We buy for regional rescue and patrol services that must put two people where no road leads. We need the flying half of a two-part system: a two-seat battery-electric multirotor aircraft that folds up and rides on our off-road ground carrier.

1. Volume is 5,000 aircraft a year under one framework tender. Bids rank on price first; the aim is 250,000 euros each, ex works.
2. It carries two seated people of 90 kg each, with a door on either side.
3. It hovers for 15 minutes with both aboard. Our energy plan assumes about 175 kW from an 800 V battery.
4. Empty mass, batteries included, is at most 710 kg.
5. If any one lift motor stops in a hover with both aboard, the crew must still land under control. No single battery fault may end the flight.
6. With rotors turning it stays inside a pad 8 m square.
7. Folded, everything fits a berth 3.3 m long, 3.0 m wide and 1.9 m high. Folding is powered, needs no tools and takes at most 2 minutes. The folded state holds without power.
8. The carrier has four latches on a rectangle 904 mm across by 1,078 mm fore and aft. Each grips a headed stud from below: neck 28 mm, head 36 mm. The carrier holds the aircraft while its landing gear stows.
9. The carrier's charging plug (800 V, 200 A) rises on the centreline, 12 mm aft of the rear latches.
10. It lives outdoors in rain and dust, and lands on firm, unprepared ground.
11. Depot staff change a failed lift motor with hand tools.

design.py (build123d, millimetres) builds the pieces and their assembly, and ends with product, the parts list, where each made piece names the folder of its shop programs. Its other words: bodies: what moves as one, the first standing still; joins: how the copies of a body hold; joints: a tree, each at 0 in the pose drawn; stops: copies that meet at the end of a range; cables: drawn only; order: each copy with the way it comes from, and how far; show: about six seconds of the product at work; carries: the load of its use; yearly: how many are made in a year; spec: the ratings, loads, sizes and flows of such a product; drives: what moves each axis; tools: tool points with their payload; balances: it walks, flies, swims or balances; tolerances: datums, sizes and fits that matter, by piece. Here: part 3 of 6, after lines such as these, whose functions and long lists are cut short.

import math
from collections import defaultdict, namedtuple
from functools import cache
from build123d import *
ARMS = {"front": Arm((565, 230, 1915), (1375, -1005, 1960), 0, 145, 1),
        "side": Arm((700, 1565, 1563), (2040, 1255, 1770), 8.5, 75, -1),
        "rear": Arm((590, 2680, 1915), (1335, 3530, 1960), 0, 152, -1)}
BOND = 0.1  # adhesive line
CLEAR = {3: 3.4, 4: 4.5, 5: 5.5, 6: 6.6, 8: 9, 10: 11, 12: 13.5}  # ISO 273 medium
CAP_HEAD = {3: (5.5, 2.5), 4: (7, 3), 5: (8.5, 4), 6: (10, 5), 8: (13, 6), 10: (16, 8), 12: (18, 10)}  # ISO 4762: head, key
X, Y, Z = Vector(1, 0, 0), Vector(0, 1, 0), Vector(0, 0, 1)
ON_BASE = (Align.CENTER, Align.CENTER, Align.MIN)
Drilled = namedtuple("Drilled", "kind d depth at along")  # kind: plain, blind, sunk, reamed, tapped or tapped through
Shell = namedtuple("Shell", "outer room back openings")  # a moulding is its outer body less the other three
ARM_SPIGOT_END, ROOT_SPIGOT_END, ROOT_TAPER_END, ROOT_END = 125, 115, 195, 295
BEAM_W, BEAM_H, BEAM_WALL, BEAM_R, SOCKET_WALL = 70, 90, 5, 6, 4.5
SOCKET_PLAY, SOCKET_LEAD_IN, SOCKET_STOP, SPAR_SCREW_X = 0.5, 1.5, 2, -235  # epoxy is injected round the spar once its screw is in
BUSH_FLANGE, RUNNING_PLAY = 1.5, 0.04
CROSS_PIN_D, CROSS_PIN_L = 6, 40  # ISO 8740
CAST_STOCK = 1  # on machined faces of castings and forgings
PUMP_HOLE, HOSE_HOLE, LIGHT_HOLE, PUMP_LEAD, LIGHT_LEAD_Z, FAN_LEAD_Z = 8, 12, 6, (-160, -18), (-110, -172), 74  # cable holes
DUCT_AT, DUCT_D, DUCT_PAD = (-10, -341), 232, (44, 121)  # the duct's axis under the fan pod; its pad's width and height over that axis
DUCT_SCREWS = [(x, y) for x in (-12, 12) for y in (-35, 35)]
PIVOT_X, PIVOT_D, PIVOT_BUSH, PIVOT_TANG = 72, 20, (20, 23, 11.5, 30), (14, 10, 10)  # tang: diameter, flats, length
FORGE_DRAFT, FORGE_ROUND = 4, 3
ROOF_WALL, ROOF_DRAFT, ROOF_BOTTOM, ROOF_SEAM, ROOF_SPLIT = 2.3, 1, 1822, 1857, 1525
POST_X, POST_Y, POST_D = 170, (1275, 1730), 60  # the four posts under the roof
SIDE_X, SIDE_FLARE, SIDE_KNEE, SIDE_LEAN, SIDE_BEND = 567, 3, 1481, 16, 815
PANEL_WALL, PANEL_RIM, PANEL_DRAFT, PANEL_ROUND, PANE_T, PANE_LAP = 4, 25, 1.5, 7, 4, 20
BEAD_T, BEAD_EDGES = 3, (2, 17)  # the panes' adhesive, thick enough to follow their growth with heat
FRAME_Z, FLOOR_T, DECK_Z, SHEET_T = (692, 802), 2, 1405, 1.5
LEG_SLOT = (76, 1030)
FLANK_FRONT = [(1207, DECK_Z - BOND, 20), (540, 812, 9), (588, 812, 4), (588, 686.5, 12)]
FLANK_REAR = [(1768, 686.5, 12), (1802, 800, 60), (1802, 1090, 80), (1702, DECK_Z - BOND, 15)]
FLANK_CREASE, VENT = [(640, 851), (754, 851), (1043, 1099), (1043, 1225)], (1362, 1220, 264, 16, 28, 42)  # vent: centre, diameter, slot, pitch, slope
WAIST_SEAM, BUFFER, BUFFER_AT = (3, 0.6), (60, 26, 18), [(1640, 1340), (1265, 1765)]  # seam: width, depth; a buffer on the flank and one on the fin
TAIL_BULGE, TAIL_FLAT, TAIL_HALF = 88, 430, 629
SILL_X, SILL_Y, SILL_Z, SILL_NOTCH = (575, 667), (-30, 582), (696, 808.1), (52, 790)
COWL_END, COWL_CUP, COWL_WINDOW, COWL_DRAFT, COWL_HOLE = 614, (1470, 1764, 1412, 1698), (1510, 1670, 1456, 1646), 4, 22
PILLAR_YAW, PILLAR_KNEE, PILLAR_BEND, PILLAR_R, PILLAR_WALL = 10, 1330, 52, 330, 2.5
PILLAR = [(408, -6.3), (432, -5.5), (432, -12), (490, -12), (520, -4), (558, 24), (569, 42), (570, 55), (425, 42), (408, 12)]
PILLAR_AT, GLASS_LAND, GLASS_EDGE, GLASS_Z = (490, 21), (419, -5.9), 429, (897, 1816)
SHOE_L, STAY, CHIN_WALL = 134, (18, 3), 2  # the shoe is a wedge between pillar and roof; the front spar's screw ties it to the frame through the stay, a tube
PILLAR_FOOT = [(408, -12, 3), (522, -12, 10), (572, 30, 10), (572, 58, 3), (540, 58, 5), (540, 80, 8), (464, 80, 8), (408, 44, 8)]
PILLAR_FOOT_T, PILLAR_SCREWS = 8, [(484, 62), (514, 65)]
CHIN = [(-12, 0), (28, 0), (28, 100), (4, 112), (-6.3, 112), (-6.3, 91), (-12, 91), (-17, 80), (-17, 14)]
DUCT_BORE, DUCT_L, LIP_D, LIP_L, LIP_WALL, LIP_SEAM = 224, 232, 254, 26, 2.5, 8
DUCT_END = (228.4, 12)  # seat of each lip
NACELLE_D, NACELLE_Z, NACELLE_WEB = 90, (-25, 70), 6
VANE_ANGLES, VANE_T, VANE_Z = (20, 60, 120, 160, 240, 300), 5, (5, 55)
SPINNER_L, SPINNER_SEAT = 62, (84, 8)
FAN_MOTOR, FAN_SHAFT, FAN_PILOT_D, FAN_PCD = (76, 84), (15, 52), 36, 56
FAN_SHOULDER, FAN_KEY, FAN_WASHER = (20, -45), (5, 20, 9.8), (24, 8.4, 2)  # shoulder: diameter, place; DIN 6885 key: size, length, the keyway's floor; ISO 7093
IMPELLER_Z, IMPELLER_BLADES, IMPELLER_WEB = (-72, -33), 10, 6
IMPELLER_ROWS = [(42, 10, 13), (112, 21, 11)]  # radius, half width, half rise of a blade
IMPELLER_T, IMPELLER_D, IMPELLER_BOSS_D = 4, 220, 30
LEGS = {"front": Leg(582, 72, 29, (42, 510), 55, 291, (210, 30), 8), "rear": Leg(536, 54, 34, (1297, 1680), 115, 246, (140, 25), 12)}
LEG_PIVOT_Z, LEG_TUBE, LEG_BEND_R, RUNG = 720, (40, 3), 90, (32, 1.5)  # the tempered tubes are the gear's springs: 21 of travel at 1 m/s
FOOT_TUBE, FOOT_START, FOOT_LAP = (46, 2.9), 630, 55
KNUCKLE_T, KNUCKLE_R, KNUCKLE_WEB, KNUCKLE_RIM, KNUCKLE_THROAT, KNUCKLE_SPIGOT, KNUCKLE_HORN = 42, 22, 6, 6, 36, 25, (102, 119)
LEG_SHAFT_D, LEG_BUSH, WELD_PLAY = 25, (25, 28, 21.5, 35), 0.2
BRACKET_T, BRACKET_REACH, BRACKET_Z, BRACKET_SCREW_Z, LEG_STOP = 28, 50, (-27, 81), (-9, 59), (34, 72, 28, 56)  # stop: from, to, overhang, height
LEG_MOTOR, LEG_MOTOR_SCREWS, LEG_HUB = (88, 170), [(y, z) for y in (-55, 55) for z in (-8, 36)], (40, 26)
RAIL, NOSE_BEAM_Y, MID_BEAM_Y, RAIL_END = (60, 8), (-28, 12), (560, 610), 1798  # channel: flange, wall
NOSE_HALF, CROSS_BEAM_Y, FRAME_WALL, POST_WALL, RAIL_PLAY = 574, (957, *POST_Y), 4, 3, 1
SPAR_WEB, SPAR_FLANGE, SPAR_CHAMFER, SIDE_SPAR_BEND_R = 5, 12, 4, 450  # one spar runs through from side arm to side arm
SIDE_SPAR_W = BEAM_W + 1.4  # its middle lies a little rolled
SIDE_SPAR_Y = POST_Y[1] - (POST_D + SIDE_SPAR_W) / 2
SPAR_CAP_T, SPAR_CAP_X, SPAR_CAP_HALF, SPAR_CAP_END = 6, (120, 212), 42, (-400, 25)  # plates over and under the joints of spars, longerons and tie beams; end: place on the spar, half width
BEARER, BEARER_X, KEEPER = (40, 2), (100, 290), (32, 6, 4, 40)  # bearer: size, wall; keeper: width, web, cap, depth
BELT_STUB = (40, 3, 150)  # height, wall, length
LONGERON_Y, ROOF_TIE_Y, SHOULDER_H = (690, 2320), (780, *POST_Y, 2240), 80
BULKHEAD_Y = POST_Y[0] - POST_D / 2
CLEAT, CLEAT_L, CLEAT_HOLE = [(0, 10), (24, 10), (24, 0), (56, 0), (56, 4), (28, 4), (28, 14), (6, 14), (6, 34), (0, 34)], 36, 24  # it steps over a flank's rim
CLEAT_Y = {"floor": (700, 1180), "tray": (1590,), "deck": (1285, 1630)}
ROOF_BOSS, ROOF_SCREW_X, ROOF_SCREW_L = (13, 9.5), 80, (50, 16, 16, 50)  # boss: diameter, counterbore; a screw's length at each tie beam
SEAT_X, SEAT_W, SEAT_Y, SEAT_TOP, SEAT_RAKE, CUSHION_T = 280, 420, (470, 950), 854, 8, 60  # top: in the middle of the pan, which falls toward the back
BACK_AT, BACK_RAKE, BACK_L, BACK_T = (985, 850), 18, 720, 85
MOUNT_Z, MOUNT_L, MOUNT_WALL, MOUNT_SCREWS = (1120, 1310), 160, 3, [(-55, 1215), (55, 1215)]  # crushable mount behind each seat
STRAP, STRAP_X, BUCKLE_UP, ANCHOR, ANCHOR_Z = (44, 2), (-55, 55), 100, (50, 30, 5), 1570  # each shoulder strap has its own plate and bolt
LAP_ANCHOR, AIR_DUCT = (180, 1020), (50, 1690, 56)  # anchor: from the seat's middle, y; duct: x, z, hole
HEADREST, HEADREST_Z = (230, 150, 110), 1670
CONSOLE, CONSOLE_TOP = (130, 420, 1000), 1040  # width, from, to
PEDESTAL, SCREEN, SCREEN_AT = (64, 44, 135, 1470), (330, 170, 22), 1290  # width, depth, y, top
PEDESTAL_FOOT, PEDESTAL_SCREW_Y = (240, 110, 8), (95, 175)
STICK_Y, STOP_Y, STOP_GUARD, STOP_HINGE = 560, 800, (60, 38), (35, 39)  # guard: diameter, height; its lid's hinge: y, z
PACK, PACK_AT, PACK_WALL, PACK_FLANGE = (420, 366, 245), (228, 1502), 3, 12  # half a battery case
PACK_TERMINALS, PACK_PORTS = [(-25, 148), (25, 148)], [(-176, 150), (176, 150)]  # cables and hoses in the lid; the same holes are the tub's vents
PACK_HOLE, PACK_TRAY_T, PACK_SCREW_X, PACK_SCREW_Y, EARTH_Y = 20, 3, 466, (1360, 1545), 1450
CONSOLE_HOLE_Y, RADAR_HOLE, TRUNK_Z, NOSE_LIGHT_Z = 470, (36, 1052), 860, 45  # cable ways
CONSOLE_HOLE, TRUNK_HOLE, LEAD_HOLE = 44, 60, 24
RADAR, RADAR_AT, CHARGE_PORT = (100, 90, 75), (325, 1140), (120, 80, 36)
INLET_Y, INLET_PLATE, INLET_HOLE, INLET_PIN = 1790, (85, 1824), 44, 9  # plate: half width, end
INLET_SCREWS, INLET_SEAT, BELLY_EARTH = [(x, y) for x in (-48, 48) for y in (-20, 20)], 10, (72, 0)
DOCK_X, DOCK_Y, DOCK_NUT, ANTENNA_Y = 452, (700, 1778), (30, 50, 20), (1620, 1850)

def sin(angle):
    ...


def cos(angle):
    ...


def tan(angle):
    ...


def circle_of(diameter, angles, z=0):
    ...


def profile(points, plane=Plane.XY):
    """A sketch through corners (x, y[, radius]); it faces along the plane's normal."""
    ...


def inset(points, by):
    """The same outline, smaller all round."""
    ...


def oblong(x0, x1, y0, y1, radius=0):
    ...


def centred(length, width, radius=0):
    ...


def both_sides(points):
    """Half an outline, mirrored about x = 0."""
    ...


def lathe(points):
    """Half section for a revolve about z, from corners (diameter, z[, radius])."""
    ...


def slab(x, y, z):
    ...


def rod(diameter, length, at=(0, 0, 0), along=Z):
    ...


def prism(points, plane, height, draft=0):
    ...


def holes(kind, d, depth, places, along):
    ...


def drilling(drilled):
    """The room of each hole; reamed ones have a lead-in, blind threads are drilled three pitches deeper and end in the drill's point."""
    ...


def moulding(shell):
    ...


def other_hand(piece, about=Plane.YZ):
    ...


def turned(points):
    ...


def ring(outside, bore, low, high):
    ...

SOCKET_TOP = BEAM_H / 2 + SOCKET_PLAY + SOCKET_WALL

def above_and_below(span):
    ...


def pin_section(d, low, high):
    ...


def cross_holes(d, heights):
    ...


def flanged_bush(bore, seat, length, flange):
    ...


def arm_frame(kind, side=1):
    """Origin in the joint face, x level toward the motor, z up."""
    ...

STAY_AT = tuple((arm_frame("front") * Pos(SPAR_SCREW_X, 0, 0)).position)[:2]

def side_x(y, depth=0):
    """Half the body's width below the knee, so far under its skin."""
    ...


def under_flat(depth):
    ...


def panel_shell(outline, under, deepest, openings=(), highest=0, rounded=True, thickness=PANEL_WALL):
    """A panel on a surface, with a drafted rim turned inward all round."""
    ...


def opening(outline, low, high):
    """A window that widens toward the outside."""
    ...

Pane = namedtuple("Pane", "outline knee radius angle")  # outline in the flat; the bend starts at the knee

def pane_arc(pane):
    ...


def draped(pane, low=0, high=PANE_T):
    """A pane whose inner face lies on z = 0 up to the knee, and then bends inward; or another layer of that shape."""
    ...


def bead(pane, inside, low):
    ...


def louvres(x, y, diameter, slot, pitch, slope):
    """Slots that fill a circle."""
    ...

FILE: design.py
def flank_screws():
    """Place of each screw, and the sheet that carries its cleat."""
    heights = {"floor": FLOOR_Z + CLEAT_HOLE, "tray": FRAME_Z[1] + PACK_TRAY_T + CLEAT_HOLE, "deck": DECK_Z - CLEAT_HOLE}
    return [(y, heights[sheet], sheet) for sheet, places in CLEAT_Y.items() for y in places]


@cache
def flank_shell():
    (width, top), bottom = LEG_SLOT, FLANK_FRONT[-1][1]
    slots = [p for y in LEGS["rear"].tubes for p in ((y - width / 2, bottom, 10), (y - width / 2, top, 14), (y + width / 2, top, 14), (y + width / 2, bottom, 10))]
    crease = [*FLANK_CREASE, *[(x + 5, y - 5) for x, y in FLANK_CREASE[::-1]]]
    (start, height), (seam, deep) = FLANK_CREASE[1], WAIST_SEAM
    waist = prism(oblong(start + 12, FLANK_REAR[1][0] + 1, height - seam, height), Plane.XY.offset(-deep), 2)
    screws = [rod(CLEAR[6], PANEL_WALL, (*at, 0), -Z) for *at, _ in flank_screws()]  # a size up, since the flank grows with heat
    return panel_shell([*FLANK_FRONT, *slots, *FLANK_REAR], under_flat, PANEL_RIM + 1, [*louvres(*VENT), *screws, prism(crease, Plane.XY.offset(-1), 2), waist])


@cache
def make_left_flank():
    return moulding(flank_shell())


def make_right_flank():
    return other_hand(make_left_flank())


def tail_y(z):
    """Where the flanks end at that height."""
    (y0, z0, _), (y1, z1, _) = next((pair for pair in zip(FLANK_REAR, FLANK_REAR[1:]) if z <= pair[1][1]), FLANK_REAR[-2:])
    return y0 + (y1 - y0) * (z - z0) / (z1 - z0)


TAIL_PLANE = Plane((0, FLANK_REAR[1][0], 0), x_dir=-X, z_dir=Y)


def under_tail(depth):
    """The faceted tail: it follows the flanks' rear edges and stands out in the middle"""
    heights = [600, FLANK_REAR[1][1], FLANK_REAR[2][1], 1500]
    edge = -TAIL_BULGE * 100 / (TAIL_HALF - TAIL_FLAT)
    with BuildPart() as body:
        loft([profile([*[(z, tail_y(z) - TAIL_PLANE.origin.Y - 3 + out - depth) for z in heights], (1500, -400), (600, -400)], Plane.YZ.offset(x))
              for x, out in ((-TAIL_HALF - 100, edge), (-TAIL_FLAT, TAIL_BULGE), (TAIL_FLAT, TAIL_BULGE), (TAIL_HALF + 100, edge))], ruled=True)
    return body.part


@cache
def tail_cover_shell():
    """The top edge rises with the bulge, so that the drafted rim meets the deck all along."""
    outline = both_sides([(TAIL_HALF, FRAME_Z[0] - 2, 14), (TAIL_HALF, DECK_Z, 14), (TAIL_FLAT, DECK_Z + TAIL_BULGE * tan(PANEL_DRAFT))])
    return panel_shell(outline, under_tail, 130, highest=TAIL_BULGE, rounded=False, thickness=ROOF_WALL)


def make_tail_cover():
    return moulding(tail_cover_shell())


PYLON_HALF = POST_X + BEAM_W / 2 + BOND
PYLON_PLANE = Plane((0, POST_Y[1] + POST_D / 2 + BOND + PANEL_RIM, 0), x_dir=-X, z_dir=Y)


@cache
def pylon_grille_shell():
    slots = [opening(oblong(-120, 120, z, z + VENT[3], 7), -PANEL_WALL - 1, 1) for z in range(1450, 1700, VENT[4])]
    return panel_shell(oblong(-PYLON_HALF + BOND, PYLON_HALF - BOND, DECK_Z + SHEET_T + BOND, ROOF_BOTTOM - BOND, 12), under_flat, PANEL_RIM + 1, slots)


def make_pylon_grille():
    return moulding(pylon_grille_shell())


@cache
def cowl_shell():
    """The pylon's side with the fairing round the side arm's root; z runs outward from the posts."""
    depth, bodies, fore, half = COWL_END - PYLON_HALF, [], BULKHEAD_Y + 1, BELT_STUB[0] / 2 + 5
    notch = [(fore, ANCHOR_Z + half), (fore + POST_D + 25, ANCHOR_Z + half, 8), (fore + POST_D + 25, ANCHOR_Z - half, 8), (fore, ANCHOR_Z - half)]
    for wall in (0, PANEL_WALL):
        with BuildPart() as body:
            extrude(profile(inset(oblong(*COWL_CUP, 55), wall)), depth - wall, taper=COWL_DRAFT)
            fillet(body.edges().group_by(Axis.Z)[-1], PANEL_ROUND - wall)
            if not wall:
                extrude(profile(oblong(fore, PYLON_PLANE.origin.Y - 6, DECK_Z + SHEET_T + BOND, ROOF_BOTTOM - BOND, 5) + notch), PANEL_WALL, taper=COWL_DRAFT)
        bodies.append(body.part)
    return Shell(*bodies, None, [opening(oblong(*COWL_WINDOW, 20), depth - PANEL_WALL - 1, depth + 1)])


def cowl_frame(side):
    return Location(Plane((side * PYLON_HALF, 0, 0), x_dir=Y * side, z_dir=X * side))


def cowl_hole(side=1):
    """The driver reaches the side spar's screw through the cowl's top"""
    screw = Plane(cowl_frame(side).inverse() * joint_frame("side", side) * Pos(SPAR_SCREW_X, 0, 0))
    top = Plane((0, COWL_CUP[3], 0), z_dir=(0, cos(COWL_DRAFT), sin(COWL_DRAFT)))
    return Drilled("plain", COWL_HOLE, PANEL_WALL, top.intersect(Axis(screw.origin, screw.z_dir)), -top.z_dir)


@cache
def make_left_shoulder_cowl():
    with BuildPart() as cowl:
        add(moulding(cowl_shell()))
        add(drilling([cowl_hole()]), mode=Mode.SUBTRACT)
    return cowl.part


def make_right_shoulder_cowl():
    return other_hand(make_left_shoulder_cowl())


@cache
def sill_shell():
    """Open below and toward the cabin; y runs from its middle, so that one piece fits both sides."""
    half, bodies = (SILL_Y[1] - SILL_Y[0]) / 2, []
    for wall in (0, PANEL_WALL):
        with BuildPart() as body:
            extrude(profile([(SILL_X[0] - 2 * wall, wall - half), (SILL_X[1] - wall, wall - half, 20 - wall), (SILL_X[1] - wall, half - wall, 20 - wall), (SILL_X[0] - 2 * wall, half - wall)],
                            Plane.XY.offset(SILL_Z[0])), SILL_Z[1] - SILL_Z[0] - wall, taper=PANEL_DRAFT)
            fillet(body.edges().group_by(Axis.Z)[-1].sort_by(Axis.X)[1:], 12 - wall)
        bodies.append(body.part)
    width, top = SILL_NOTCH
    notches = [prism([(y - width / 2 - 4, SILL_Z[0]), (y + width / 2 + 4, SILL_Z[0]), (y + width / 2, top, 8), (y - width / 2, top, 8)], Plane.YZ.offset(SILL_X[1] - 12), 20)
               for y in (v - sum(SILL_Y) / 2 for v in LEGS["front"].tubes)]
    return Shell(bodies[0], bodies[1] + notches, None, [])


def make_sill_cover():
    return moulding(sill_shell())


# ======== Front pillars, chin and windscreen

FLOOR_Z = FRAME_Z[1] + FLOOR_T

def pillar_frame(side):
    """z up the pillar, x the way that it bends."""
    return Location((side * PILLAR_AT[0], PILLAR_AT[1], FLOOR_Z), (0, 0, 90 + side * PILLAR_YAW))


def in_pillar(x, y):
    spot = (pillar_frame(1).inverse() * Pos(x, y, FLOOR_Z)).position
    return spot.X, spot.Y


PILLAR_SECTION = [in_pillar(*p) for p in PILLAR]
PILLAR_FRONT, PILLAR_BACK = min(p[0] for p in PILLAR_SECTION), max(p[0] for p in PILLAR_SECTION)
PILLAR_TOP_RUN = (ROOF_BOTTOM - BOND - PILLAR_KNEE - (PILLAR_R - PILLAR_FRONT) * sin(PILLAR_BEND)) / cos(PILLAR_BEND)


def make_left_pillar():
    with BuildPart() as pillar:
        with BuildLine(Plane.XZ):
            upright = Line((0, PILLAR_FOOT_T), (0, PILLAR_KNEE - FLOOR_Z))
            knee = JernArc(upright @ 1, upright % 1, PILLAR_R, -PILLAR_BEND)
            Line(knee @ 1, knee @ 1 + (knee % 1) * PILLAR_TOP_RUN)
        with BuildSketch(Plane.XY.offset(PILLAR_FOOT_T)):
            add(profile(PILLAR_SECTION))
            add(profile(inset(PILLAR_SECTION, PILLAR_WALL)), mode=Mode.SUBTRACT)
        sweep()
    return pillar.part


def make_right_pillar():
    return other_hand(make_left_pillar(), Plane.XZ)


SHOE_DEPTH = PILLAR_BACK - PILLAR_FRONT - 14
SHOE = [(3 * cos(PILLAR_BEND), -3 * sin(PILLAR_BEND)), (SHOE_DEPTH * cos(PILLAR_BEND), -SHOE_DEPTH * sin(PILLAR_BEND)), (SHOE_DEPTH / cos(PILLAR_BEND) - 8, -6), (SHOE_DEPTH / cos(PILLAR_BEND) - 8, 0), (3, 0)]
SHOE_FRONT = PILLAR_R - (PILLAR_R - PILLAR_FRONT) * cos(PILLAR_BEND) + PILLAR_TOP_RUN * sin(PILLAR_BEND)
SHOE_THREAD = holes("tapped", 10, 20, [(in_pillar(*STAY_AT)[0] - SHOE_FRONT, 0, 0)], -Y)
STAY_L = ARMS["front"].joint[2] - SOCKET_TOP - ROOF_BOTTOM + BOND


def make_pillar_shoe():
    with BuildPart() as shoe:
        extrude(profile(SHOE), SHOE_L / 2, both=True)
        add(drilling(SHOE_THREAD), mode=Mode.SUBTRACT)
    return shoe.part


def make_roof_stay():
    return ring(STAY[0], STAY[0] - 2 * STAY[1], 0, STAY_L)


CHIN_HALF = PILLAR[0][0] - BOND
CHIN_HOLE = holes("plain", 10, CHIN[1][0] - CHIN[-1][0], [(0, CHIN[-1][0], NOSE_LIGHT_Z)], Y)


def make_chin_rail():
    with BuildPart() as chin:
        with BuildSketch(Plane.YZ):
            add(profile(CHIN))
            add(profile(inset(CHIN, CHIN_WALL)), mode=Mode.SUBTRACT)
        extrude(amount=CHIN_HALF, both=True)
        add(drilling(CHIN_HOLE), mode=Mode.SUBTRACT)
    return chin.part


def windscreen_pane():
    """It follows the pillars' lands, which close in toward the roof."""
    pane = Pane(None, PILLAR_KNEE + 2, PILLAR_R - in_pillar(*GLASS_LAND)[0] + BEAD_T - 0.5, math.degrees(math.atan(tan(PILLAR_BEND) * cos(PILLAR_YAW))))
    middle = pane.knee + pane_arc(pane) / 2
    slope = pane_arc(pane) / 2 + (GLASS_Z[1] - pane.knee - pane.radius * sin(pane.angle)) / cos(pane.angle)
    return pane._replace(outline=both_sides([(GLASS_EDGE, GLASS_Z[0], 20), (GLASS_EDGE, middle, 1500), (GLASS_EDGE - slope * sin(pane.angle) * tan(PILLAR_YAW), middle + slope, 20)]))


def make_windscreen():
    return draped(windscreen_pane())


def make_windscreen_bead():
    """On the chin rail and up both pillars."""
    pane = windscreen_pane()
    foot, knee, top = inset(pane.outline, BEAD_EDGES[1])[:3]
    return bead(pane, both_sides([foot, knee, (2 * top[0] - knee[0], 2 * top[1] - knee[1])]), -BEAD_T)


# ======== Ducted yaw fans


def duct_casting():
    low, high = NACELLE_Z
    seat, step = SPINNER_SEAT
    with BuildPart() as duct:
        end = [(DUCT_BORE, DUCT_L / 2), (DUCT_END[0], DUCT_L / 2), (DUCT_END[0], DUCT_L / 2 - DUCT_END[1]), (DUCT_D, DUCT_L / 2 - DUCT_END[1])]
        revolve(lathe([*end, *[(d, -z) for d, z in end[::-1]]]), Axis.Z)
        with BuildSketch():
            Rectangle(*DUCT_PAD, align=(Align.CENTER, Align.MIN))
            Circle(DUCT_BORE / 2 + 1, mode=Mode.SUBTRACT)
        extrude(amount=FAN_LEAD_Z + 14, both=True)
        revolve(lathe([(FAN_PILOT_D, low), (NACELLE_D, low), (NACELLE_D, high - step), (seat, high - step), (seat, high), (FAN_MOTOR[0] + 2, high), (FAN_MOTOR[0] + 2, low + NACELLE_WEB), (FAN_PILOT_D, low + NACELLE_WEB)]), Axis.Z)
        add(slab((-5, 5), (FAN_MOTOR[0] / 2, NACELLE_D / 2 + 1), (high - 20, high)), mode=Mode.SUBTRACT)  # cable notch
        for angle in VANE_ANGLES:
            with BuildSketch(Plane(circle_of(NACELLE_D - 4, [angle], sum(VANE_Z) / 2)[0], x_dir=Z, z_dir=(cos(angle), sin(angle), 0))):
                SlotOverall(VANE_Z[1] - VANE_Z[0], VANE_T)
            extrude(amount=(DUCT_BORE - NACELLE_D) / 2 + 4)
    return duct.part


FAN_SCREW_ANGLES = (45, 135, 225, 315)
DUCT_HOLES = (holes("tapped through", 6, 11, [(x, DUCT_PAD[1], z) for x, z in DUCT_SCREWS], -Y) + holes("plain", HOSE_HOLE, 10, [(0, DUCT_PAD[1], FAN_LEAD_Z)], -Y)
              + holes("plain", CLEAR[5], NACELLE_WEB, circle_of(FAN_PCD, FAN_SCREW_ANGLES, NACELLE_Z[0]), Z))


def make_fan_duct():
    with BuildPart() as duct:
        add(duct_casting())
        add(drilling(DUCT_HOLES), mode=Mode.SUBTRACT)
    return duct.part


def duct_lip_shell():
    """A bell mouth that is bonded over the duct's end at z = 0."""
    seat, wall = DUCT_END[0] + 2 * BOND, 2 * LIP_WALL
    sleeve, foot = DUCT_D + 0.8, 0.2 - DUCT_END[1]
    outer = turned([(DUCT_BORE, 0), (DUCT_BORE + 2, LIP_L / 2, 20), (LIP_D - 14, LIP_L, 3), (LIP_D - 0.7, LIP_L, 4), (LIP_D, LIP_SEAM), (sleeve, LIP_SEAM), (DUCT_D, foot), (seat + 0.3, foot), (seat - 0.1, 0)])
    room = turned([(sleeve, LIP_SEAM), (LIP_D - wall, LIP_SEAM), (LIP_D - wall - 0.7, LIP_L - LIP_WALL, 1.5), (LIP_D - 12, LIP_L - LIP_WALL, 1.5), (sleeve + 0.4, LIP_L / 2 + 2, 8)])
    return Shell(outer, room, None, [])


def make_duct_lip():
    return moulding(duct_lip_shell())


def spinner_shell():
    def ogive(d, length):
        return turned([(0, 0), (d, 0), (d - 0.8, 0.42 * length, 30), (8, length, 5), (0, length)])
    return Shell(ogive(NACELLE_D, SPINNER_L), ogive(SPINNER_SEAT[0] + 0.5, SPINNER_L - 3), None, [])


def make_spinner():
    return moulding(spinner_shell())


FAN_FACE = NACELLE_Z[0] + NACELLE_WEB
FAN_THREADS = holes("tapped", 5, 12, circle_of(FAN_PCD, FAN_SCREW_ANGLES, FAN_FACE), Z)
FAN_SHAFT_END = FAN_FACE - FAN_SHAFT[1]
FAN_SHAFT_THREAD = holes("tapped", 8, 20, [(0, 0, FAN_SHAFT_END)], Z)


def make_fan_motor_stator():
    with BuildPart() as case:
        add([rod(*FAN_MOTOR, (0, 0, FAN_FACE)), rod(FAN_PILOT_D - 0.6, 4, (0, 0, FAN_FACE), -Z)])
        add([rod(FAN_SHOULDER[0] + 0.1, FAN_MOTOR[1], (0, 0, FAN_FACE - 4)), *drilling(FAN_THREADS)], mode=Mode.SUBTRACT)
    return case.part


def make_fan_motor_shaft():
    (d, shoulder), (key, length, _), top = FAN_SHOULDER, FAN_KEY, FAN_FACE + FAN_MOTOR[1] - 4.1
    with BuildPart() as shaft:
        revolve(lathe([*pin_section(FAN_SHAFT[0], FAN_SHAFT_END, shoulder)[:3], (FAN_SHAFT[0], shoulder), (d, shoulder), (d, top), (0, top)]), Axis.Z)
        with BuildSketch(Plane.YZ):
            with Locations((0, (FAN_SHAFT_END + shoulder) / 2)):
                SlotOverall(length, key - 0.03, rotation=90)
        extrude(amount=FAN_SHAFT[0] / 2 + 2)
        add(drilling(FAN_SHAFT_THREAD), mode=Mode.SUBTRACT)
    return shaft.part


def make_fan_washer():
    outside, hole, thick = FAN_WASHER
    with BuildPart() as washer:
        Cylinder(outside / 2, thick, align=ON_BASE)
        fillet(washer.edges().filter_by(GeomType.CIRCLE).sort_by(Axis.Z)[-1], 0.2 * thick)
        Hole(hole / 2)
    return washer.part


def impeller_blade(low=-IMPELLER_T / 2, high=IMPELLER_T / 2, shrink=0):
    """A blade of symmetric section, which blows as well one way as the other."""
    z = sum(IMPELLER_Z) / 2 + 4
    return Solid.make_loft([profile([(shrink - w, z - h + low), (w - shrink, z + h + low), (w - shrink, z + h + high), (shrink - w, z - h + high)], Plane.YZ.offset(r - shrink)).outer_wire() for r, w, h in IMPELLER_ROWS], True)


def impeller_room(stock):
    floor, seat = IMPELLER_Z[0] + IMPELLER_WEB, FAN_SHOULDER[1] + stock
    return turned([(0, seat), (IMPELLER_BOSS_D, seat), (IMPELLER_BOSS_D, floor), (NACELLE_D - 14, floor), (NACELLE_D - 14, IMPELLER_Z[1]), (0, IMPELLER_Z[1])])


def impeller_body(stock=0):
    (low, high), (seat, step) = IMPELLER_Z, SPINNER_SEAT
    with BuildPart() as wheel:
        revolve(lathe([(0, low), (seat, low), (seat, low + step), (NACELLE_D, low + step), (NACELLE_D, high), (0, high)]), Axis.Z)
        with PolarLocations(0, IMPELLER_BLADES):
            add(impeller_blade())
        add(rod(IMPELLER_D + stock, DUCT_L, (0, 0, -DUCT_L / 2)), mode=Mode.INTERSECT)
        add(impeller_room(stock), mode=Mode.SUBTRACT)
    return wheel.part


IMPELLER_BORE = holes("reamed", FAN_SHAFT[0], FAN_SHOULDER[1] - IMPELLER_Z[0], [(0, 0, FAN_SHOULDER[1])], -Z)


def make_fan_impeller():
    """It is balanced to G2.5 by spot drilling its rim"""
    key, _, floor = FAN_KEY
    with BuildPart() as wheel:
        add(impeller_body())
        add([*drilling(IMPELLER_BORE), slab((0, floor), (-key / 2, key / 2), IMPELLER_Z)], mode=Mode.SUBTRACT)
    return wheel.part


# ======== Legs. Knuckles and brackets: origin on the pivot, x outward, z up. Tubes: x down the leg, y aft


def on_leg(kind, down, out=0):
    """A point (x, z) so far down the splayed leg and outside its middle, from the pivot."""
    splay, out = LEGS[kind].splay, LEGS[kind].offset + out
    return out * cos(splay) + down * sin(splay), out * sin(splay) - down * cos(splay)


def knuckle_casting(kind):
    leg, r, half = LEGS[kind], KNUCKLE_R, KNUCKLE_T / 2
    (x, z), stop = KNUCKLE_HORN, LEG_STOP[3]
    elbow = ((leg.offset + half - stop * sin(leg.splay)) / cos(leg.splay), stop, 8)
    top = [(x + 9, z, 8), (x - 14, z, 8), (LEG_STOP[1] + 10, stop, 8)] if kind == "rear" else [elbow]
    limb = [(*on_leg(kind, KNUCKLE_THROAT, -half), 8), on_leg(kind, leg.start, -half), on_leg(kind, leg.start, half), *top, (LEG_STOP[0] - 10, stop, 15)]
    pocket = [(p[0], p[1], max(p[2], 2)) for p in inset([(r - KNUCKLE_RIM, -r), *limb, (r - KNUCKLE_RIM, r)], KNUCKLE_RIM)]
    with BuildPart() as knuckle:
        extrude(profile([(-r, -r, r), (r / 2, -r, 15), *limb, (r / 2, r, 15), (-r, r, r)], Plane.XZ), half, both=True)
        for way in (1, -1):
            extrude(profile(pocket, Plane.XZ.offset(way * KNUCKLE_WEB / 2)), way * half, mode=Mode.SUBTRACT)
        x, z = on_leg(kind, leg.start)
        add(rod(LEG_TUBE[0] - 2 * (WELD_PLAY + LEG_TUBE[1]), KNUCKLE_SPIGOT, (x, 0, z), Vector(sin(leg.splay), 0, -cos(leg.splay))))
    return knuckle.part


KNUCKLE_HOLES = holes("reamed", LEG_SHAFT_D + WELD_PLAY, KNUCKLE_T, [(0, KNUCKLE_T / 2, 0)], -Y) + holes("plain", CROSS_PIN_D, 2 * KNUCKLE_R + 1, [(0, 0, KNUCKLE_R + 1)], -Z)


def knuckle(kind):
    with BuildPart() as piece:
        add(knuckle_casting(kind))
        for room in drilling(KNUCKLE_HOLES):
            add(room, mode=Mode.SUBTRACT)
    return piece.part


def make_front_knuckle():
    return knuckle("front")


def make_rear_knuckle():
    return knuckle("rear")


def loop_corners(kind):
    """The bent tube's centre line; its sole touches the ground."""
    leg, (start, tube) = LEGS[kind], (LEGS["front"].start, LEG_TUBE) if kind == "front" else (FOOT_START, FOOT_TUBE)
    sole = (LEG_PIVOT_Z + leg.offset * sin(leg.splay) - tube[0] / 2) / cos(leg.splay)
    (fore, aft), (length, angle) = leg.tubes, leg.kink
    return [(start, fore), (sole - length, fore), (sole, fore + length * tan(angle)), (sole, aft), (start, aft)]


def loop(kind, tube):
    corners = loop_corners(kind)
    with BuildPart() as bent:
        with BuildLine():
            FilletPolyline(*corners, radius=LEG_BEND_R)
        with BuildSketch(Plane((*corners[0], 0), z_dir=X)):
            Circle(tube[0] / 2)
            Circle(tube[0] / 2 - tube[1], mode=Mode.SUBTRACT)
        sweep()
    return bent.part


def make_front_leg_loop():
    return loop("front", LEG_TUBE)


def make_rear_leg_foot():
    return loop("rear", FOOT_TUBE)


STRUT_L = FOOT_START + FOOT_LAP - LEGS["rear"].start


def make_rear_leg_strut():
    return ring(LEG_TUBE[0], LEG_TUBE[0] - 2 * LEG_TUBE[1], 0, STRUT_L)


def leg_span(kind):
    return LEGS[kind].tubes[1] - LEGS[kind].tubes[0]


RUNG_SHORT, RUNG_COPE = 13, LEG_TUBE[0] + 0.1  # the sawn end stops this far from the leg's centre line


def rung(kind):
    half = leg_span(kind) / 2
    with BuildPart() as step:
        with BuildSketch(Plane.YZ):
            Circle(RUNG[0] / 2)
            Circle(RUNG[0] / 2 - RUNG[1], mode=Mode.SUBTRACT)
        extrude(amount=half - RUNG_SHORT, both=True)
        with Locations((-half, 0), (half, 0)):
            Cylinder(RUNG_COPE / 2, 2 * RUNG[0], mode=Mode.SUBTRACT)
    return step.part


def make_front_rung():
    return rung("front")


def make_rear_rung():
    return rung("rear")


LEG_HUB_PIN = LEG_MOTOR[1] / 2 + LEG_HUB[1] / 2


def leg_shaft_section(kind):
    half = (leg_span(kind) + KNUCKLE_T) / 2
    return pin_section(LEG_SHAFT_D - RUNNING_PLAY, -half, half)


def leg_shaft_holes(kind):
    return cross_holes(LEG_SHAFT_D, (-leg_span(kind) / 2, LEG_HUB_PIN, leg_span(kind) / 2))


def leg_shaft(kind):
    with BuildPart() as shaft:
        revolve(lathe(leg_shaft_section(kind)), Axis.Z)
        add(drilling(leg_shaft_holes(kind)), mode=Mode.SUBTRACT)
    return shaft.part


def make_front_leg_shaft():
    return leg_shaft("front")


def make_rear_leg_shaft():
    return leg_shaft("rear")


def leg_bracket_forging():
    """A bearing block whose overhanging lug is the leg's landing stop."""
    (near, far, overhang, stop), (low, high), draft = LEG_STOP, BRACKET_Z, FORGE_DRAFT - 1
    back = -BRACKET_REACH - 2 * CAST_STOCK
    with BuildPart() as bracket:
        extrude(profile([(back, low, 3), (22, low, 25), (far, stop - 10, 4), (far, high, 4), (back, high, 3)], Plane.XZ), BRACKET_T / 2, taper=draft)
        extrude(profile(oblong(near - 1, far - 1, stop - 2.5, high - 1, 3), Plane.XZ.offset(BRACKET_T / 2)), overhang, taper=draft)
        mirror(about=Plane.XZ)
    return bracket.part


BRACKET_BORE = holes("reamed", LEG_BUSH[1], BRACKET_T, [(0, BRACKET_T / 2, 0)], -Y)
BRACKET_THREADS = holes("tapped", 12, 20, [(-BRACKET_REACH, 0, z) for z in BRACKET_SCREW_Z], X)


def make_leg_bracket():
    with BuildPart() as bracket:
        add(leg_bracket_forging())
        split(bisect_by=Plane.YZ.offset(-BRACKET_REACH))
        add([slab((0, LEG_STOP[1]), span, (0, LEG_STOP[3])) for span in above_and_below((BRACKET_T / 2, 2 * BRACKET_T))], mode=Mode.SUBTRACT)
        add(drilling(BRACKET_BORE + BRACKET_THREADS), mode=Mode.SUBTRACT)
    return bracket.part


def make_leg_bush():
    return flanged_bush(*LEG_BUSH)


def make_blade_bush():
    return flanged_bush(*PIVOT_BUSH)


LEG_MOTOR_THREADS = holes("tapped", 8, 18, [(-BRACKET_REACH, y, z) for y, z in LEG_MOTOR_SCREWS], X)


def make_leg_actuator_case():
    d, length = LEG_MOTOR
    with BuildPart() as case:
        add(rod(d, length, (0, -length / 2, 0), Y))
        chamfer(case.edges().filter_by(GeomType.CIRCLE), 5)
        extrude(profile(oblong(15 - length / 2, length / 2 - 15, -22, 50, 8), Plane.YZ), -BRACKET_REACH)
        add([rod(LEG_HUB[0] - 7.9, length, (0, -length / 2, 0), Y), *drilling(LEG_MOTOR_THREADS)], mode=Mode.SUBTRACT)
    return case.part


def make_leg_actuator_output():
    (d, length), half = LEG_HUB, LEG_MOTOR[1] / 2
    with BuildPart() as output:
        revolve(lathe([(LEG_SHAFT_D, -half), (d - 8, -half), (d - 8, half + 1), (d, half + 1), (d, half + length), (LEG_SHAFT_D, half + length)]), Axis.Z)
        add(drilling(cross_holes(d, [LEG_HUB_PIN])), mode=Mode.SUBTRACT)
    return output.part


# ======== Load frame: beams run along z from 0

Beam = namedtuple("Beam", "width height wall length mitre", defaults=(0,))
FRAME_H = FRAME_Z[1] - FRAME_Z[0]
RAIL_X = {kind: leg.pivot - BRACKET_REACH for kind, leg in LEGS.items()}
RAIL_Y = {"front": (NOSE_BEAM_Y[1], MID_BEAM_Y[0]), "rear": (MID_BEAM_Y[1], RAIL_END)}
BEARER_Y = {"Footwell bearer": RAIL_Y["front"], "Seat bearer": (MID_BEAM_Y[1], CROSS_BEAM_Y[0] - POST_D / 2),
            "Belt bearer": (CROSS_BEAM_Y[0] + POST_D / 2, BULKHEAD_Y), "Bay bearer": (POST_Y[0] + POST_D / 2, POST_Y[1] - POST_D / 2)}
ROOF_BEAM_Z = ARMS["front"].joint[2]


def joint_frame(kind, side=1):
    return arm_frame(kind, side) * Rot(0, -ARMS[kind].dihedral, 0)


def spar_frame(kind, side=1):
    """A spar starts in its root fitting's socket and runs inward."""
    return joint_frame(kind, side) * Location(Plane((-ROOT_TAPER_END, 0, 0), x_dir=Y * side, z_dir=-X))


def spar(kind):
    """Its inner end is mitred to lie on the side of the longeron."""
    plane = Plane(spar_frame(kind))
    run = plane.z_dir.X
    return Beam(BEAM_W, BEAM_H, SPAR_WEB, (POST_X + BEAM_W / 2 - plane.origin.X) / run, math.degrees(math.atan(-plane.x_dir.X / run)))


def chamfered(width, height, corner):
    return both_sides([(width / 2 - corner, -height / 2), (width / 2, corner - height / 2), (width / 2, height / 2 - corner), (width / 2 - corner, height / 2)])


SPAR_SECTION = chamfered(BEAM_W, BEAM_H, SPAR_CHAMFER), chamfered(BEAM_W - 2 * SPAR_WEB, BEAM_H - 2 * SPAR_FLANGE, SPAR_CHAMFER)  # outline and hollow
SIDE_SPAR_END = Plane(spar_frame("side"))
SIDE_SPAR_KNEE = SIDE_SPAR_END.origin + SIDE_SPAR_END.z_dir * ((SIDE_SPAR_Y - SIDE_SPAR_END.origin.Y) / SIDE_SPAR_END.z_dir.Y)
SHOULDER_Z, POST_Z = SIDE_SPAR_KNEE.Z, (FRAME_Z[1] - RAIL[1] - RAIL_PLAY, ROOF_BEAM_Z - BEAM_H / 2 - SPAR_CAP_T)


BEAMS = {"Nose beam": Beam(NOSE_BEAM_Y[1] - NOSE_BEAM_Y[0], FRAME_H, FRAME_WALL, 2 * NOSE_HALF),
         "Middle beam": Beam(MID_BEAM_Y[1] - MID_BEAM_Y[0], FRAME_H, FRAME_WALL, 2 * NOSE_HALF - 20),
         "Cross beam": Beam(POST_D, FRAME_H - 2 * RAIL[1] - RAIL_PLAY, FRAME_WALL, 2 * (RAIL_X["rear"] - RAIL[1] - RAIL_PLAY)),
         "Post": Beam(BEAM_W, POST_D, POST_WALL, POST_Z[1] - POST_Z[0]),
         "Longeron": Beam(BEAM_W, BEAM_H, FRAME_WALL, LONGERON_Y[1] - LONGERON_Y[0]),
         "Tie beam": Beam(BEAM_W, BEAM_H, BEAM_WALL, 2 * POST_X - BEAM_W),
         "Shoulder beam": Beam(BEAM_W, SHOULDER_H, FRAME_WALL, SIDE_SPAR_Y - SIDE_SPAR_W / 2 - POST_Y[0] - POST_D / 2),
         "Front spar": spar("front"), "Rear spar": spar("rear"),
         **{name: Beam(BEARER[0], *BEARER, aft - fore) for name, (fore, aft) in BEARER_Y.items()},
         "Belt stub": Beam(BELT_STUB[0], POST_D, *BELT_STUB[1:]),
         "Screen pedestal": Beam(*PEDESTAL[:2], 2, PEDESTAL[3] - FLOOR_Z - PEDESTAL_FOOT[2])}
SPAR_SCREW_AT = -SPAR_SCREW_X - ROOT_TAPER_END
BEAM_HOLES = {"Tie beam": holes("tapped through", 5, BEAM_WALL, [(0, BEAM_H / 2, BEAMS["Tie beam"].length / 2 + x) for x in (-ROOF_SCREW_X, ROOF_SCREW_X)], -Y),
              "Front spar": holes("plain", CLEAR[10], BEAM_H, [(0, BEAM_H / 2, SPAR_SCREW_AT)], -Y),
              "Rear spar": [Drilled("tapped through", 10, SPAR_FLANGE, Vector(0, way * BEAM_H / 2, SPAR_SCREW_AT), Y * -way) for way in (1, -1)],
              "Footwell bearer": holes("plain", CLEAR[6], BEARER[0], [(0, BEARER[0] / 2, y - NOSE_BEAM_Y[1]) for y in PEDESTAL_SCREW_Y], -Y),
              "Belt bearer": holes("plain", CLEAR[8], BEARER[0], [(0, BEARER[0] / 2, LAP_ANCHOR[1] - BEARER_Y["Belt bearer"][0])], -Y),
              "Belt stub": holes("plain", CLEAR[8], POST_D, [(0, POST_D / 2, SEAT_X + x - POST_X - BEAM_W / 2) for x in STRAP_X], -Y),
              "Screen pedestal": holes("plain", 16, 2, [(0, PEDESTAL[1] / 2, SCREEN_AT - FLOOR_Z - PEDESTAL_FOOT[2])], -Y)}


def box_beam(name):
    beam = BEAMS[name]
    outline = centred(beam.width, beam.height, BEAM_R)
    outline, hollow = SPAR_SECTION if name.endswith("spar") else (outline, inset(outline, beam.wall))
    with BuildPart() as tube:
        with BuildSketch():
            add(profile(outline))
            add(profile(hollow), mode=Mode.SUBTRACT)
        extrude(amount=beam.length + 2 * beam.width)
        split(bisect_by=Plane((0, 0, beam.length), z_dir=(-tan(beam.mitre), 0, 1)), keep=Keep.BOTTOM)
        if name in BEAM_HOLES:
            add(drilling(BEAM_HOLES[name]), mode=Mode.SUBTRACT)
    return tube.part


def make_nose_beam():
    return box_beam("Nose beam")


def make_middle_beam():
    return box_beam("Middle beam")


def make_cross_beam():
    return box_beam("Cross beam")


def make_post():
    return box_beam("Post")


def make_longeron():
    return box_beam("Longeron")


def make_tie_beam():
    return box_beam("Tie beam")


def make_shoulder_beam():
    return box_beam("Shoulder beam")


def make_front_spar():
    return box_beam("Front spar")


def make_rear_spar():
    return box_beam("Rear spar")


SIDE_SPAR_THREADS = [Drilled("tapped through", 10, SPAR_FLANGE, plane.from_local_coords((SPAR_SCREW_X, 0, BEAM_H / 2)), -plane.z_dir) for plane in (Plane(joint_frame("side", side)) for side in (1, -1))]


def make_side_spar():
    with BuildPart() as bar:
        with BuildLine():
            FilletPolyline(*both_sides([tuple(SIDE_SPAR_END.origin), tuple(SIDE_SPAR_KNEE)]), radius=SIDE_SPAR_BEND_R)
        with BuildSketch(SIDE_SPAR_END):
            add(profile(SPAR_SECTION[0]))
            add(profile(SPAR_SECTION[1]), mode=Mode.SUBTRACT)
        sweep()
        add(drilling(SIDE_SPAR_THREADS), mode=Mode.SUBTRACT)
    return bar.part


def make_footwell_bearer():
    return box_beam("Footwell bearer")


def make_seat_bearer():
    return box_beam("Seat bearer")


def make_bay_bearer():
    return box_beam("Bay bearer")


def make_belt_bearer():
    return box_beam("Belt bearer")


def make_belt_stub():
    return box_beam("Belt stub")


KEEPER_GAP = PACK_TRAY_T + 0.5
KEEPER_SECTION = both_sides([(KEEPER[1] / 2, -KEEPER[3]), (KEEPER[1] / 2, KEEPER_GAP), (KEEPER[0] / 2, KEEPER_GAP), (KEEPER[0] / 2, KEEPER_GAP + KEEPER[2])])


def make_tray_keeper():
    """Both battery trays slide under its cap."""
    with BuildPart() as keeper:
        extrude(profile(KEEPER_SECTION), BEAMS["Bay bearer"].length)
    return keeper.part


CLEAT_THREAD = holes("tapped through", 5, CLEAT[-2][0], [(0, CLEAT_HOLE, 0)], X)


def make_flank_cleat():
    with BuildPart() as cleat:
        extrude(profile(CLEAT), CLEAT_L / 2, both=True)
        add(drilling(CLEAT_THREAD), mode=Mode.SUBTRACT)
    return cleat.part


def make_screen_pedestal():
    return box_beam("Screen pedestal")


def bracket_y(kind):
    """The brackets stand inside the knuckles, this far from the leg's middle."""
    return (leg_span(kind) - KNUCKLE_T - BRACKET_T) / 2 - BUSH_FLANGE - 0.5


def rail_holes(kind, side):
    """x runs down the left rail's web and up the right one's."""
    start, rise = RAIL_Y[kind][0], sum(FRAME_Z) / 2 - LEG_PIVOT_Z
    middle = sum(LEGS[kind].tubes) / 2 - start
    web = [*[(CLEAR[12], way * bracket_y(kind), z) for way in (-1, 1) for z in BRACKET_SCREW_Z], *[(CLEAR[8], *at) for at in LEG_MOTOR_SCREWS], *[(16, 0, rise)] * (kind == "front")]
    tapped = PILLAR_SCREWS if kind == "front" else [(PACK_SCREW_X, y) for y in (*PACK_SCREW_Y, EARTH_Y)]
    belt = [(d, way, SEAT_X + LAP_ANCHOR[0], LAP_ANCHOR[1]) for d, way in ((CLEAR[8], -side), (CAP_HEAD[8][0] + 1, side))]
    plain = [*belt, *[(CLEAR[12], side, DOCK_X, y) for y in DOCK_Y]] * (kind == "rear")
    flanges = [*[("tapped through", 8, -side, *at) for at in tapped], *[("plain", *hole) for hole in plain]]
    return ([Drilled("plain", d, RAIL[1], Vector(side * (rise - z), 0, middle + y), Y) for d, y, z in web]
            + [Drilled(how, d, RAIL[1], Vector(way * FRAME_H / 2, RAIL_X[kind] - x, y - start), X * -way) for how, d, way, x, y in flanges])


RAIL_SECTION = both_sides([(FRAME_H / 2, 0), (FRAME_H / 2, RAIL[0]), (FRAME_H / 2 - RAIL[1], RAIL[0]), (FRAME_H / 2 - RAIL[1], RAIL[1])])


def rail(kind, side):
    with BuildPart() as channel:
        extrude(profile(RAIL_SECTION), RAIL_Y[kind][1] - RAIL_Y[kind][0])
        add(drilling(rail_holes(kind, side)), mode=Mode.SUBTRACT)
    return channel.part


def make_left_front_rail():
    return rail("front", 1)


def make_right_front_rail():
    return rail("front", -1)


def make_left_rear_rail():
    return rail("rear", 1)


def make_right_rear_rail():
    return rail("rear", -1)



Flat = namedtuple("Flat", "outline thickness holes")  # holes: (x, y, diameter)


def inside_rim(y):
    return side_x(y, PANEL_RIM + 2), y


def tail_edge(z, depth):
    """The corners of the faceted tail at that height, so far inside it."""
    return [(TAIL_HALF - 8, tail_y(z) - depth), (TAIL_FLAT, tail_y(z) + TAIL_BULGE - depth - 4)]


def spar_cap_end(kind, tie_y, way):
    """From the longeron's outside, out along the front (way 1) or rear spar, and back over the tie beam."""
    plane, (end, half) = Plane(joint_frame(kind)), SPAR_CAP_END
    outer, inner = (plane.from_local_coords((0, edge * way * SPAR_CAP_HALF)) for edge in (1, -1))
    slope, far, near = plane.x_dir.Y / plane.x_dir.X, tie_y - way * SPAR_CAP_HALF, tie_y + way * SPAR_CAP_HALF
    tip = [(*tuple(plane.from_local_coords((end, edge * way * half)))[:2], 20) for edge in (1, -1)]
    return [(SPAR_CAP_X[1], outer.Y + (SPAR_CAP_X[1] - outer.X) * slope, 200), *tip, (inner.X + (far - inner.Y) / slope, far, 80), (0, far), (0, near), (SPAR_CAP_X[0], near, 60)]


BAY_Y = (POST_Y[0] + POST_D / 2 + 1, POST_Y[1] - POST_D / 2 - 1)
LEG_BAY_Y = (LEGS["rear"].tubes[0] - LEG_SLOT[0] / 2 - 12, LEGS["rear"].tubes[1] + LEG_SLOT[0] / 2 + 12)
TAB_Y = [CLEAT_Y["tray"][0] + way * 25 for way in (-1, 1)]
PACK_VENTS = [(PACK_AT[0] + x, PACK_AT[1] - y, PACK_HOLE + 12) for x, y in PACK_TERMINALS + PACK_PORTS]
PEDESTAL_SCREWS = [(x, y, CLEAR[6]) for x in (-BEARER_X[0], BEARER_X[0]) for y in PEDESTAL_SCREW_Y]
PILLAR_FOOT_HOLES = [(x, y, CLEAR[8]) for x, y in PILLAR_SCREWS]
INLET_THREADS = holes("tapped through", 6, RAIL[1], [(x, INLET_Y + y, 0) for x, y in (*INLET_SCREWS, BELLY_EARTH)], Z)

FLATS = {"Cabin floor": Flat(both_sides([(SILL_X[0] + 30, NOSE_BEAM_Y[0] + 14, 5), (SILL_X[0] + 30, SILL_Y[1] - 20, 5), inside_rim(SILL_Y[1] - 20), inside_rim(BULKHEAD_Y)]), FLOOR_T,
                             [(0, PEDESTAL[2], LEAD_HOLE), (0, CONSOLE_HOLE_Y, CONSOLE_HOLE), (*RADAR_HOLE, LEAD_HOLE), *PEDESTAL_SCREWS, *both_sides(PILLAR_FOOT_HOLES),
                              *[(x + way * LAP_ANCHOR[0], LAP_ANCHOR[1], CLEAR[8]) for x in (-SEAT_X, SEAT_X) for way in (-1, 1)]]),
         "Battery tray": Flat([(KEEPER[1], BAY_Y[0], 5), (RAIL_X["rear"], BAY_Y[0], 5), (RAIL_X["rear"], TAB_Y[0], 5), *[(*inside_rim(y), 3) for y in TAB_Y], (RAIL_X["rear"], TAB_Y[1], 5),
                               (RAIL_X["rear"], BAY_Y[1], 5), (KEEPER[1], BAY_Y[1], 5)], PACK_TRAY_T,
                              [*[(PACK_SCREW_X, y, CLEAR[8]) for y in PACK_SCREW_Y], (PACK_SCREW_X, EARTH_Y, 26), *PACK_VENTS]),
         "Belly panel": Flat(both_sides([(side_x(MID_BEAM_Y[1], 10), MID_BEAM_Y[1] - 8), (side_x(LEG_BAY_Y[0], 10), LEG_BAY_Y[0]), *[(RAIL_X["rear"], y, 5) for y in LEG_BAY_Y],
                                         (TAIL_HALF - 8, LEG_BAY_Y[1]), *tail_edge(FRAME_Z[0], 6)]), 1,
                             [(*RADAR_AT, 20), (0, INLET_Y, INLET_HOLE + 6), *[(hole.at.X, hole.at.Y, CLEAR[6]) for hole in INLET_THREADS], *both_sides([*PACK_VENTS, *[(DOCK_X, y, CLEAR[12]) for y in DOCK_Y]])]),
         "Inlet plate": Flat(oblong(-INLET_PLATE[0], INLET_PLATE[0], POST_Y[1] - POST_D / 2 + BEAM_R, INLET_PLATE[1], 8), RAIL[1], [(0, INLET_Y, INLET_HOLE)]),
         "Spar cap": Flat([*spar_cap_end("front", ROOF_TIE_Y[0], 1), *spar_cap_end("rear", ROOF_TIE_Y[-1], -1)[::-1]], SPAR_CAP_T, [(ROOF_SCREW_X, ROOF_TIE_Y[k], ROOF_BOSS[0] + 5) for k in (0, -1)]),
         "Pillar foot": Flat(PILLAR_FOOT, PILLAR_FOOT_T, PILLAR_FOOT_HOLES),
         "Pedestal foot": Flat([(x, PEDESTAL[2] + y, r) for x, y, r in centred(*PEDESTAL_FOOT[:2], 12)], PEDESTAL_FOOT[2], [(0, PEDESTAL[2], LEAD_HOLE + 8), *PEDESTAL_SCREWS]),
         "Deck panel": Flat([(POST_X + BEAM_W / 2 + BOND, BULKHEAD_Y + BOND), (side_x(BULKHEAD_Y, 6), BULKHEAD_Y + BOND), (side_x(1690, 6), 1690), *tail_edge(DECK_Z, 2), (0.2, tail_edge(DECK_Z, 2)[1][1]),
                             (0.2, POST_Y[1] + POST_D / 2 + BOND), (POST_X + BEAM_W / 2 + BOND, POST_Y[1] + POST_D / 2 + BOND, 3)], SHEET_T, []),
         "Bulkhead": Flat(both_sides([(inside_rim(BULKHEAD_Y)[0], FRAME_Z[1] + FLOOR_T), (inside_rim(BULKHEAD_Y)[0], SIDE_KNEE - 4, SIDE_BEND - 30),
                                      (inside_rim(BULKHEAD_Y)[0] - (ROOF_BOTTOM - SIDE_KNEE + 4) * tan(SIDE_LEAN), ROOF_BOTTOM - BOND)]), SHEET_T,
                          [(0, TRUNK_Z, TRUNK_HOLE), *both_sides([AIR_DUCT]), *[(at + x, z, CLEAR[8]) for at in (-SEAT_X, SEAT_X) for x, z in (*[(x, ANCHOR_Z) for x in STRAP_X], *MOUNT_SCREWS)]])}


def flat_panel(name):
    flat = FLATS[name]
    with BuildPart() as panel:
        with BuildSketch():
            add(profile(flat.outline))
            for x, y, d in flat.holes:
                with Locations((x, y)):
                    Circle(d / 2, mode=Mode.SUBTRACT)
        extrude(amount=flat.thickness)
    return panel.part


def make_cabin_floor():
    return flat_panel("Cabin floor")


def make_battery_tray():
    return flat_panel("Battery tray")


def make_belly_panel():
    return flat_panel("Belly panel")


def make_deck_panel():
    return flat_panel("Deck panel")


def make_bulkhead():
    return flat_panel("Bulkhead")


def make_spar_cap():
    return flat_panel("Spar cap")


def make_pillar_foot():
    return flat_panel("Pillar foot")


def make_pedestal_foot():
    return flat_panel("Pedestal foot")


def make_inlet_plate():
    with BuildPart() as plate:
        add(flat_panel("Inlet plate"))
        add(drilling(INLET_THREADS), mode=Mode.SUBTRACT)
    return plate.part


# ======== Cabin


def tub_shell(outline, height, wall, rounding, draft=2, flange=0, openings=()):
    """A tub that stands on its rim at z = 0."""
    bodies = []
    for skin in (0, wall):
        with BuildPart() as body:
            extrude(profile(inset(outline, skin)), height - skin, taper=draft)
            fillet(body.edges().group_by(Axis.Z)[-1], rounding - skin)
            if flange and not skin:
                extrude(profile(inset(outline, -flange)), wall, taper=draft)
        bodies.append(body.part)
    return Shell(*bodies, None, list(openings))


SEAT_PAN = Plane((0, 0, SEAT_TOP - FLOOR_Z), x_dir=X, z_dir=(0, sin(SEAT_RAKE), cos(SEAT_RAKE)))


def seat_base_shell():
    outline, bodies = centred(SEAT_W - 30, SEAT_Y[1] - SEAT_Y[0] - 30, 50), []
    for skin in (0, PANEL_WALL):
        with BuildPart() as body:
            extrude(profile(inset(outline, skin)), 2 * SEAT_PAN.origin.Z, taper=5)
            split(bisect_by=SEAT_PAN.offset(-skin), keep=Keep.BOTTOM)
            fillet(body.faces().filter_by(SEAT_PAN).edges(), 10 - skin)
            if not skin:
                extrude(profile(inset(outline, -14)), PANEL_WALL, taper=1)
        bodies.append(body.part)
    return Shell(*bodies, None, [])


def make_seat_base():
    return moulding(seat_base_shell())


SEAT_BACK = both_sides([(SEAT_W / 2, 0, 40), (SEAT_W / 2, 0.7 * BACK_L, 200), (SEAT_W / 2 - 50, BACK_L, 60)])


def seat_back_shell():
    return tub_shell(SEAT_BACK, PANEL_RIM, PANEL_WALL, 10, draft=5)


def make_seat_back():
    return moulding(seat_back_shell())


def behind_seat(z):
    """y of the seat back's rear face at that height."""
    return BACK_AT[0] + (z - BACK_AT[1]) * tan(BACK_RAKE) + PANEL_RIM / cos(BACK_RAKE)


SEAT_MOUNT = [(behind_seat(MOUNT_Z[0]), MOUNT_Z[0]), (BULKHEAD_Y - SHEET_T, MOUNT_Z[0]), (BULKHEAD_Y - SHEET_T, MOUNT_Z[1]), (behind_seat(MOUNT_Z[1]), MOUNT_Z[1])]
MOUNT_HOLES = holes("plain", CLEAR[8], MOUNT_WALL, [(x, BULKHEAD_Y - SHEET_T, z) for x, z in MOUNT_SCREWS], -Y)


def make_seat_mount():
    with BuildPart() as mount:
        with BuildSketch(Plane.YZ):
            add(profile(SEAT_MOUNT))
            add(profile(inset(SEAT_MOUNT, MOUNT_WALL)), mode=Mode.SUBTRACT)
        extrude(amount=MOUNT_L / 2, both=True)
        add(drilling(MOUNT_HOLES), mode=Mode.SUBTRACT)
    return mount.part


def cushion(outline, thickness, seams=()):
    with BuildPart() as pad:
        extrude(profile(outline), thickness, taper=5)
        fillet(pad.edges().group_by(Axis.Z)[-1], 28)
        for y in seams:
            extrude(profile([(y - 14, thickness + 1), (y, thickness - 12, 4), (y + 14, thickness + 1)], Plane.YZ), SEAT_W, both=True, mode=Mode.SUBTRACT)
    return pad.part


def make_seat_cushion():
    return cushion(centred(SEAT_W, SEAT_Y[1] - SEAT_Y[0] - 70, 60), CUSHION_T, [-60])


def make_back_cushion():
    return cushion(SEAT_BACK, BACK_T, [0.35 * BACK_L, 0.68 * BACK_L])


def make_headrest():
    return cushion(centred(*HEADREST[:2], 50), HEADREST[2])


def make_harness():
    """Lap belt and buckle lie on the cushion; its tails run to plates on the floor, the shoulder straps to plates on the bulkhead."""
    (width, thick), wall = STRAP, BULKHEAD_Y - SHEET_T
    cushion_face = Plane((0, *BACK_AT), x_dir=X, z_dir=(0, -cos(BACK_RAKE), sin(BACK_RAKE))).offset(BACK_T)
    waist, shoulder = (tuple(cushion_face.from_local_coords((0, up)))[1:] for up in (BUCKLE_UP, BACK_L + thick))
    end = (wall - 1, ANCHOR_Z - ANCHOR[1] / 2)
    run = [waist, (*shoulder, 20), end, (end[0], end[1] + thick), (shoulder[0] - 0.8 * thick, shoulder[1] + 1.2 * thick, 22), (waist[0] - thick, waist[1])]
    edge, tail = SEAT_W / 2 + thick + 1, [(waist[0] - 6, waist[1] + width / 2), (waist[0] + 30, waist[1] + width / 2), *[(LAP_ANCHOR[1] + way * 14, FLOOR_Z + 1) for way in (1, -1)]]
    with BuildPart() as straps:
        for x in STRAP_X:
            extrude(profile(run, Plane.YZ.offset(x)), width / 2, both=True)
        extrude(profile(oblong(-edge, edge, BUCKLE_UP - width / 2, BUCKLE_UP + width / 2), cushion_face), 2 * thick)
        for way in (1, -1):
            extrude(profile(tail, Plane.YZ.offset(way * edge)), -way * thick)
            with BuildSketch(Plane((way * LAP_ANCHOR[0], LAP_ANCHOR[1], FLOOR_Z))):
                Rectangle(2 * (edge - LAP_ANCHOR[0]), ANCHOR[1])
                Circle(CLEAR[8] / 2, mode=Mode.SUBTRACT)
            extrude(amount=ANCHOR[2])
        add(cushion_face * rod(70, 14, (0, BUCKLE_UP, 0)))
        with BuildSketch(Plane((0, wall, ANCHOR_Z), x_dir=X, z_dir=-Y)):
            with Locations(*[(x, 0) for x in STRAP_X]):
                RectangleRounded(*ANCHOR[:2], 4)
                Circle(CLEAR[8] / 2, mode=Mode.SUBTRACT)
        extrude(amount=ANCHOR[2])
    return straps.part


def console_shell():
    (width, fore, aft), high = CONSOLE, CONSOLE_TOP - FLOOR_Z
    tub = tub_shell(oblong(-width / 2, width / 2, fore, aft, 40), high, 3, 16, openings=[rod(d, 5, (0, y, high - 4)) for d, y in ((50.2, STICK_Y), (22.2, STOP_Y))])
    return tub._replace(room=tub.room + prism(both_sides([(22, 0), (19, 34, 8)]), Plane.XZ.offset(5 - fore), fore - aft - 10))


def make_console():
    return moulding(console_shell())


STICK_BALL = (30, 12)  # diameter, height of its centre over the console


def make_control_stick_base():
    with BuildPart() as base:
        revolve(lathe([(0, -60), (50, -60), (50, 0), (76, 0), (70, 8), (44, 19), (0, 19)]), Axis.Z)
        with Locations((0, 0, STICK_BALL[1])):
            Sphere(STICK_BALL[0] / 2 + 0.05, mode=Mode.SUBTRACT)
    return base.part


def make_control_stick_grip():
    with BuildPart() as grip:
        revolve(lathe([(0, STICK_BALL[1]), (12, STICK_BALL[1]), (12, 45), (34, 55, 8), (30, 110, 100), (46, 150, 14), (30, 168, 10), (0, 168)]), Axis.Z)
        with Locations((0, 0, STICK_BALL[1])):
            Sphere(STICK_BALL[0] / 2)
    return grip.part


def stop_hinge(d, length):
    return rod(d, length, (-length / 2, *STOP_HINGE), X)


def make_stop_button():
    """Sunk in a guard with a lid, so that it takes two moves to press it"""
    (d, high), (y, z) = STOP_GUARD, STOP_HINGE
    with BuildPart() as button:
        revolve(lathe([(0, -45), (22, -45), (22, 0), (d, 0), (d, high), (d - 6, high), (d - 6, 3), (30, 3), (30, 14), (40, 16), (40, 28, 6), (0, 28)]), Axis.Z)
        for x in (-12, 8):
            extrude(profile([(y - 8, high - 12), (y + 4, high - 8), (y + 4, z + 4, 3), (y - 4, z + 4, 3), (y - 4, high), (y - 8, high)], Plane.YZ.offset(x)), 4)
        add(stop_hinge(3, 20))
    return button.part


def make_stop_button_lid():
    (d, high), (y, _) = STOP_GUARD, STOP_HINGE
    with BuildPart() as lid:
        with BuildSketch(Plane.XY.offset(high)):
            Circle(d / 2)
            add(profile(oblong(-7.8, 7.8, -y - 5, y)))
        extrude(amount=3)
        add(stop_hinge(8, 15.6))
        add(stop_hinge(3.05, 20), mode=Mode.SUBTRACT)
    return lid.part


def unit_box(length, width, height, corner=8):
    """The outside of a bought unit, standing on z = 0."""
    with BuildPart() as unit:
        extrude(profile(centred(length, width, corner)), height)
        chamfer(unit.edges().group_by(Axis.Z)[-1], corner / 4)
    return unit.part


def make_screen():
    return unit_box(*SCREEN)


def make_pedestal_camera():
    return unit_box(*PEDESTAL[:2], 24, BEAM_R)


def make_nose_light():
    return unit_box(150, 26, 8, 6)


def make_stowage_buffer():
    return unit_box(*BUFFER)


def make_navigation_light():
    return unit_box(46, 32, 80, 5)


def make_obstacle_sensor():
    return unit_box(28, 44, 62, 5)


def make_satellite_antenna():
    return turned([(0, 0), (70, 0), (62, 14, 8), (0, 14)])
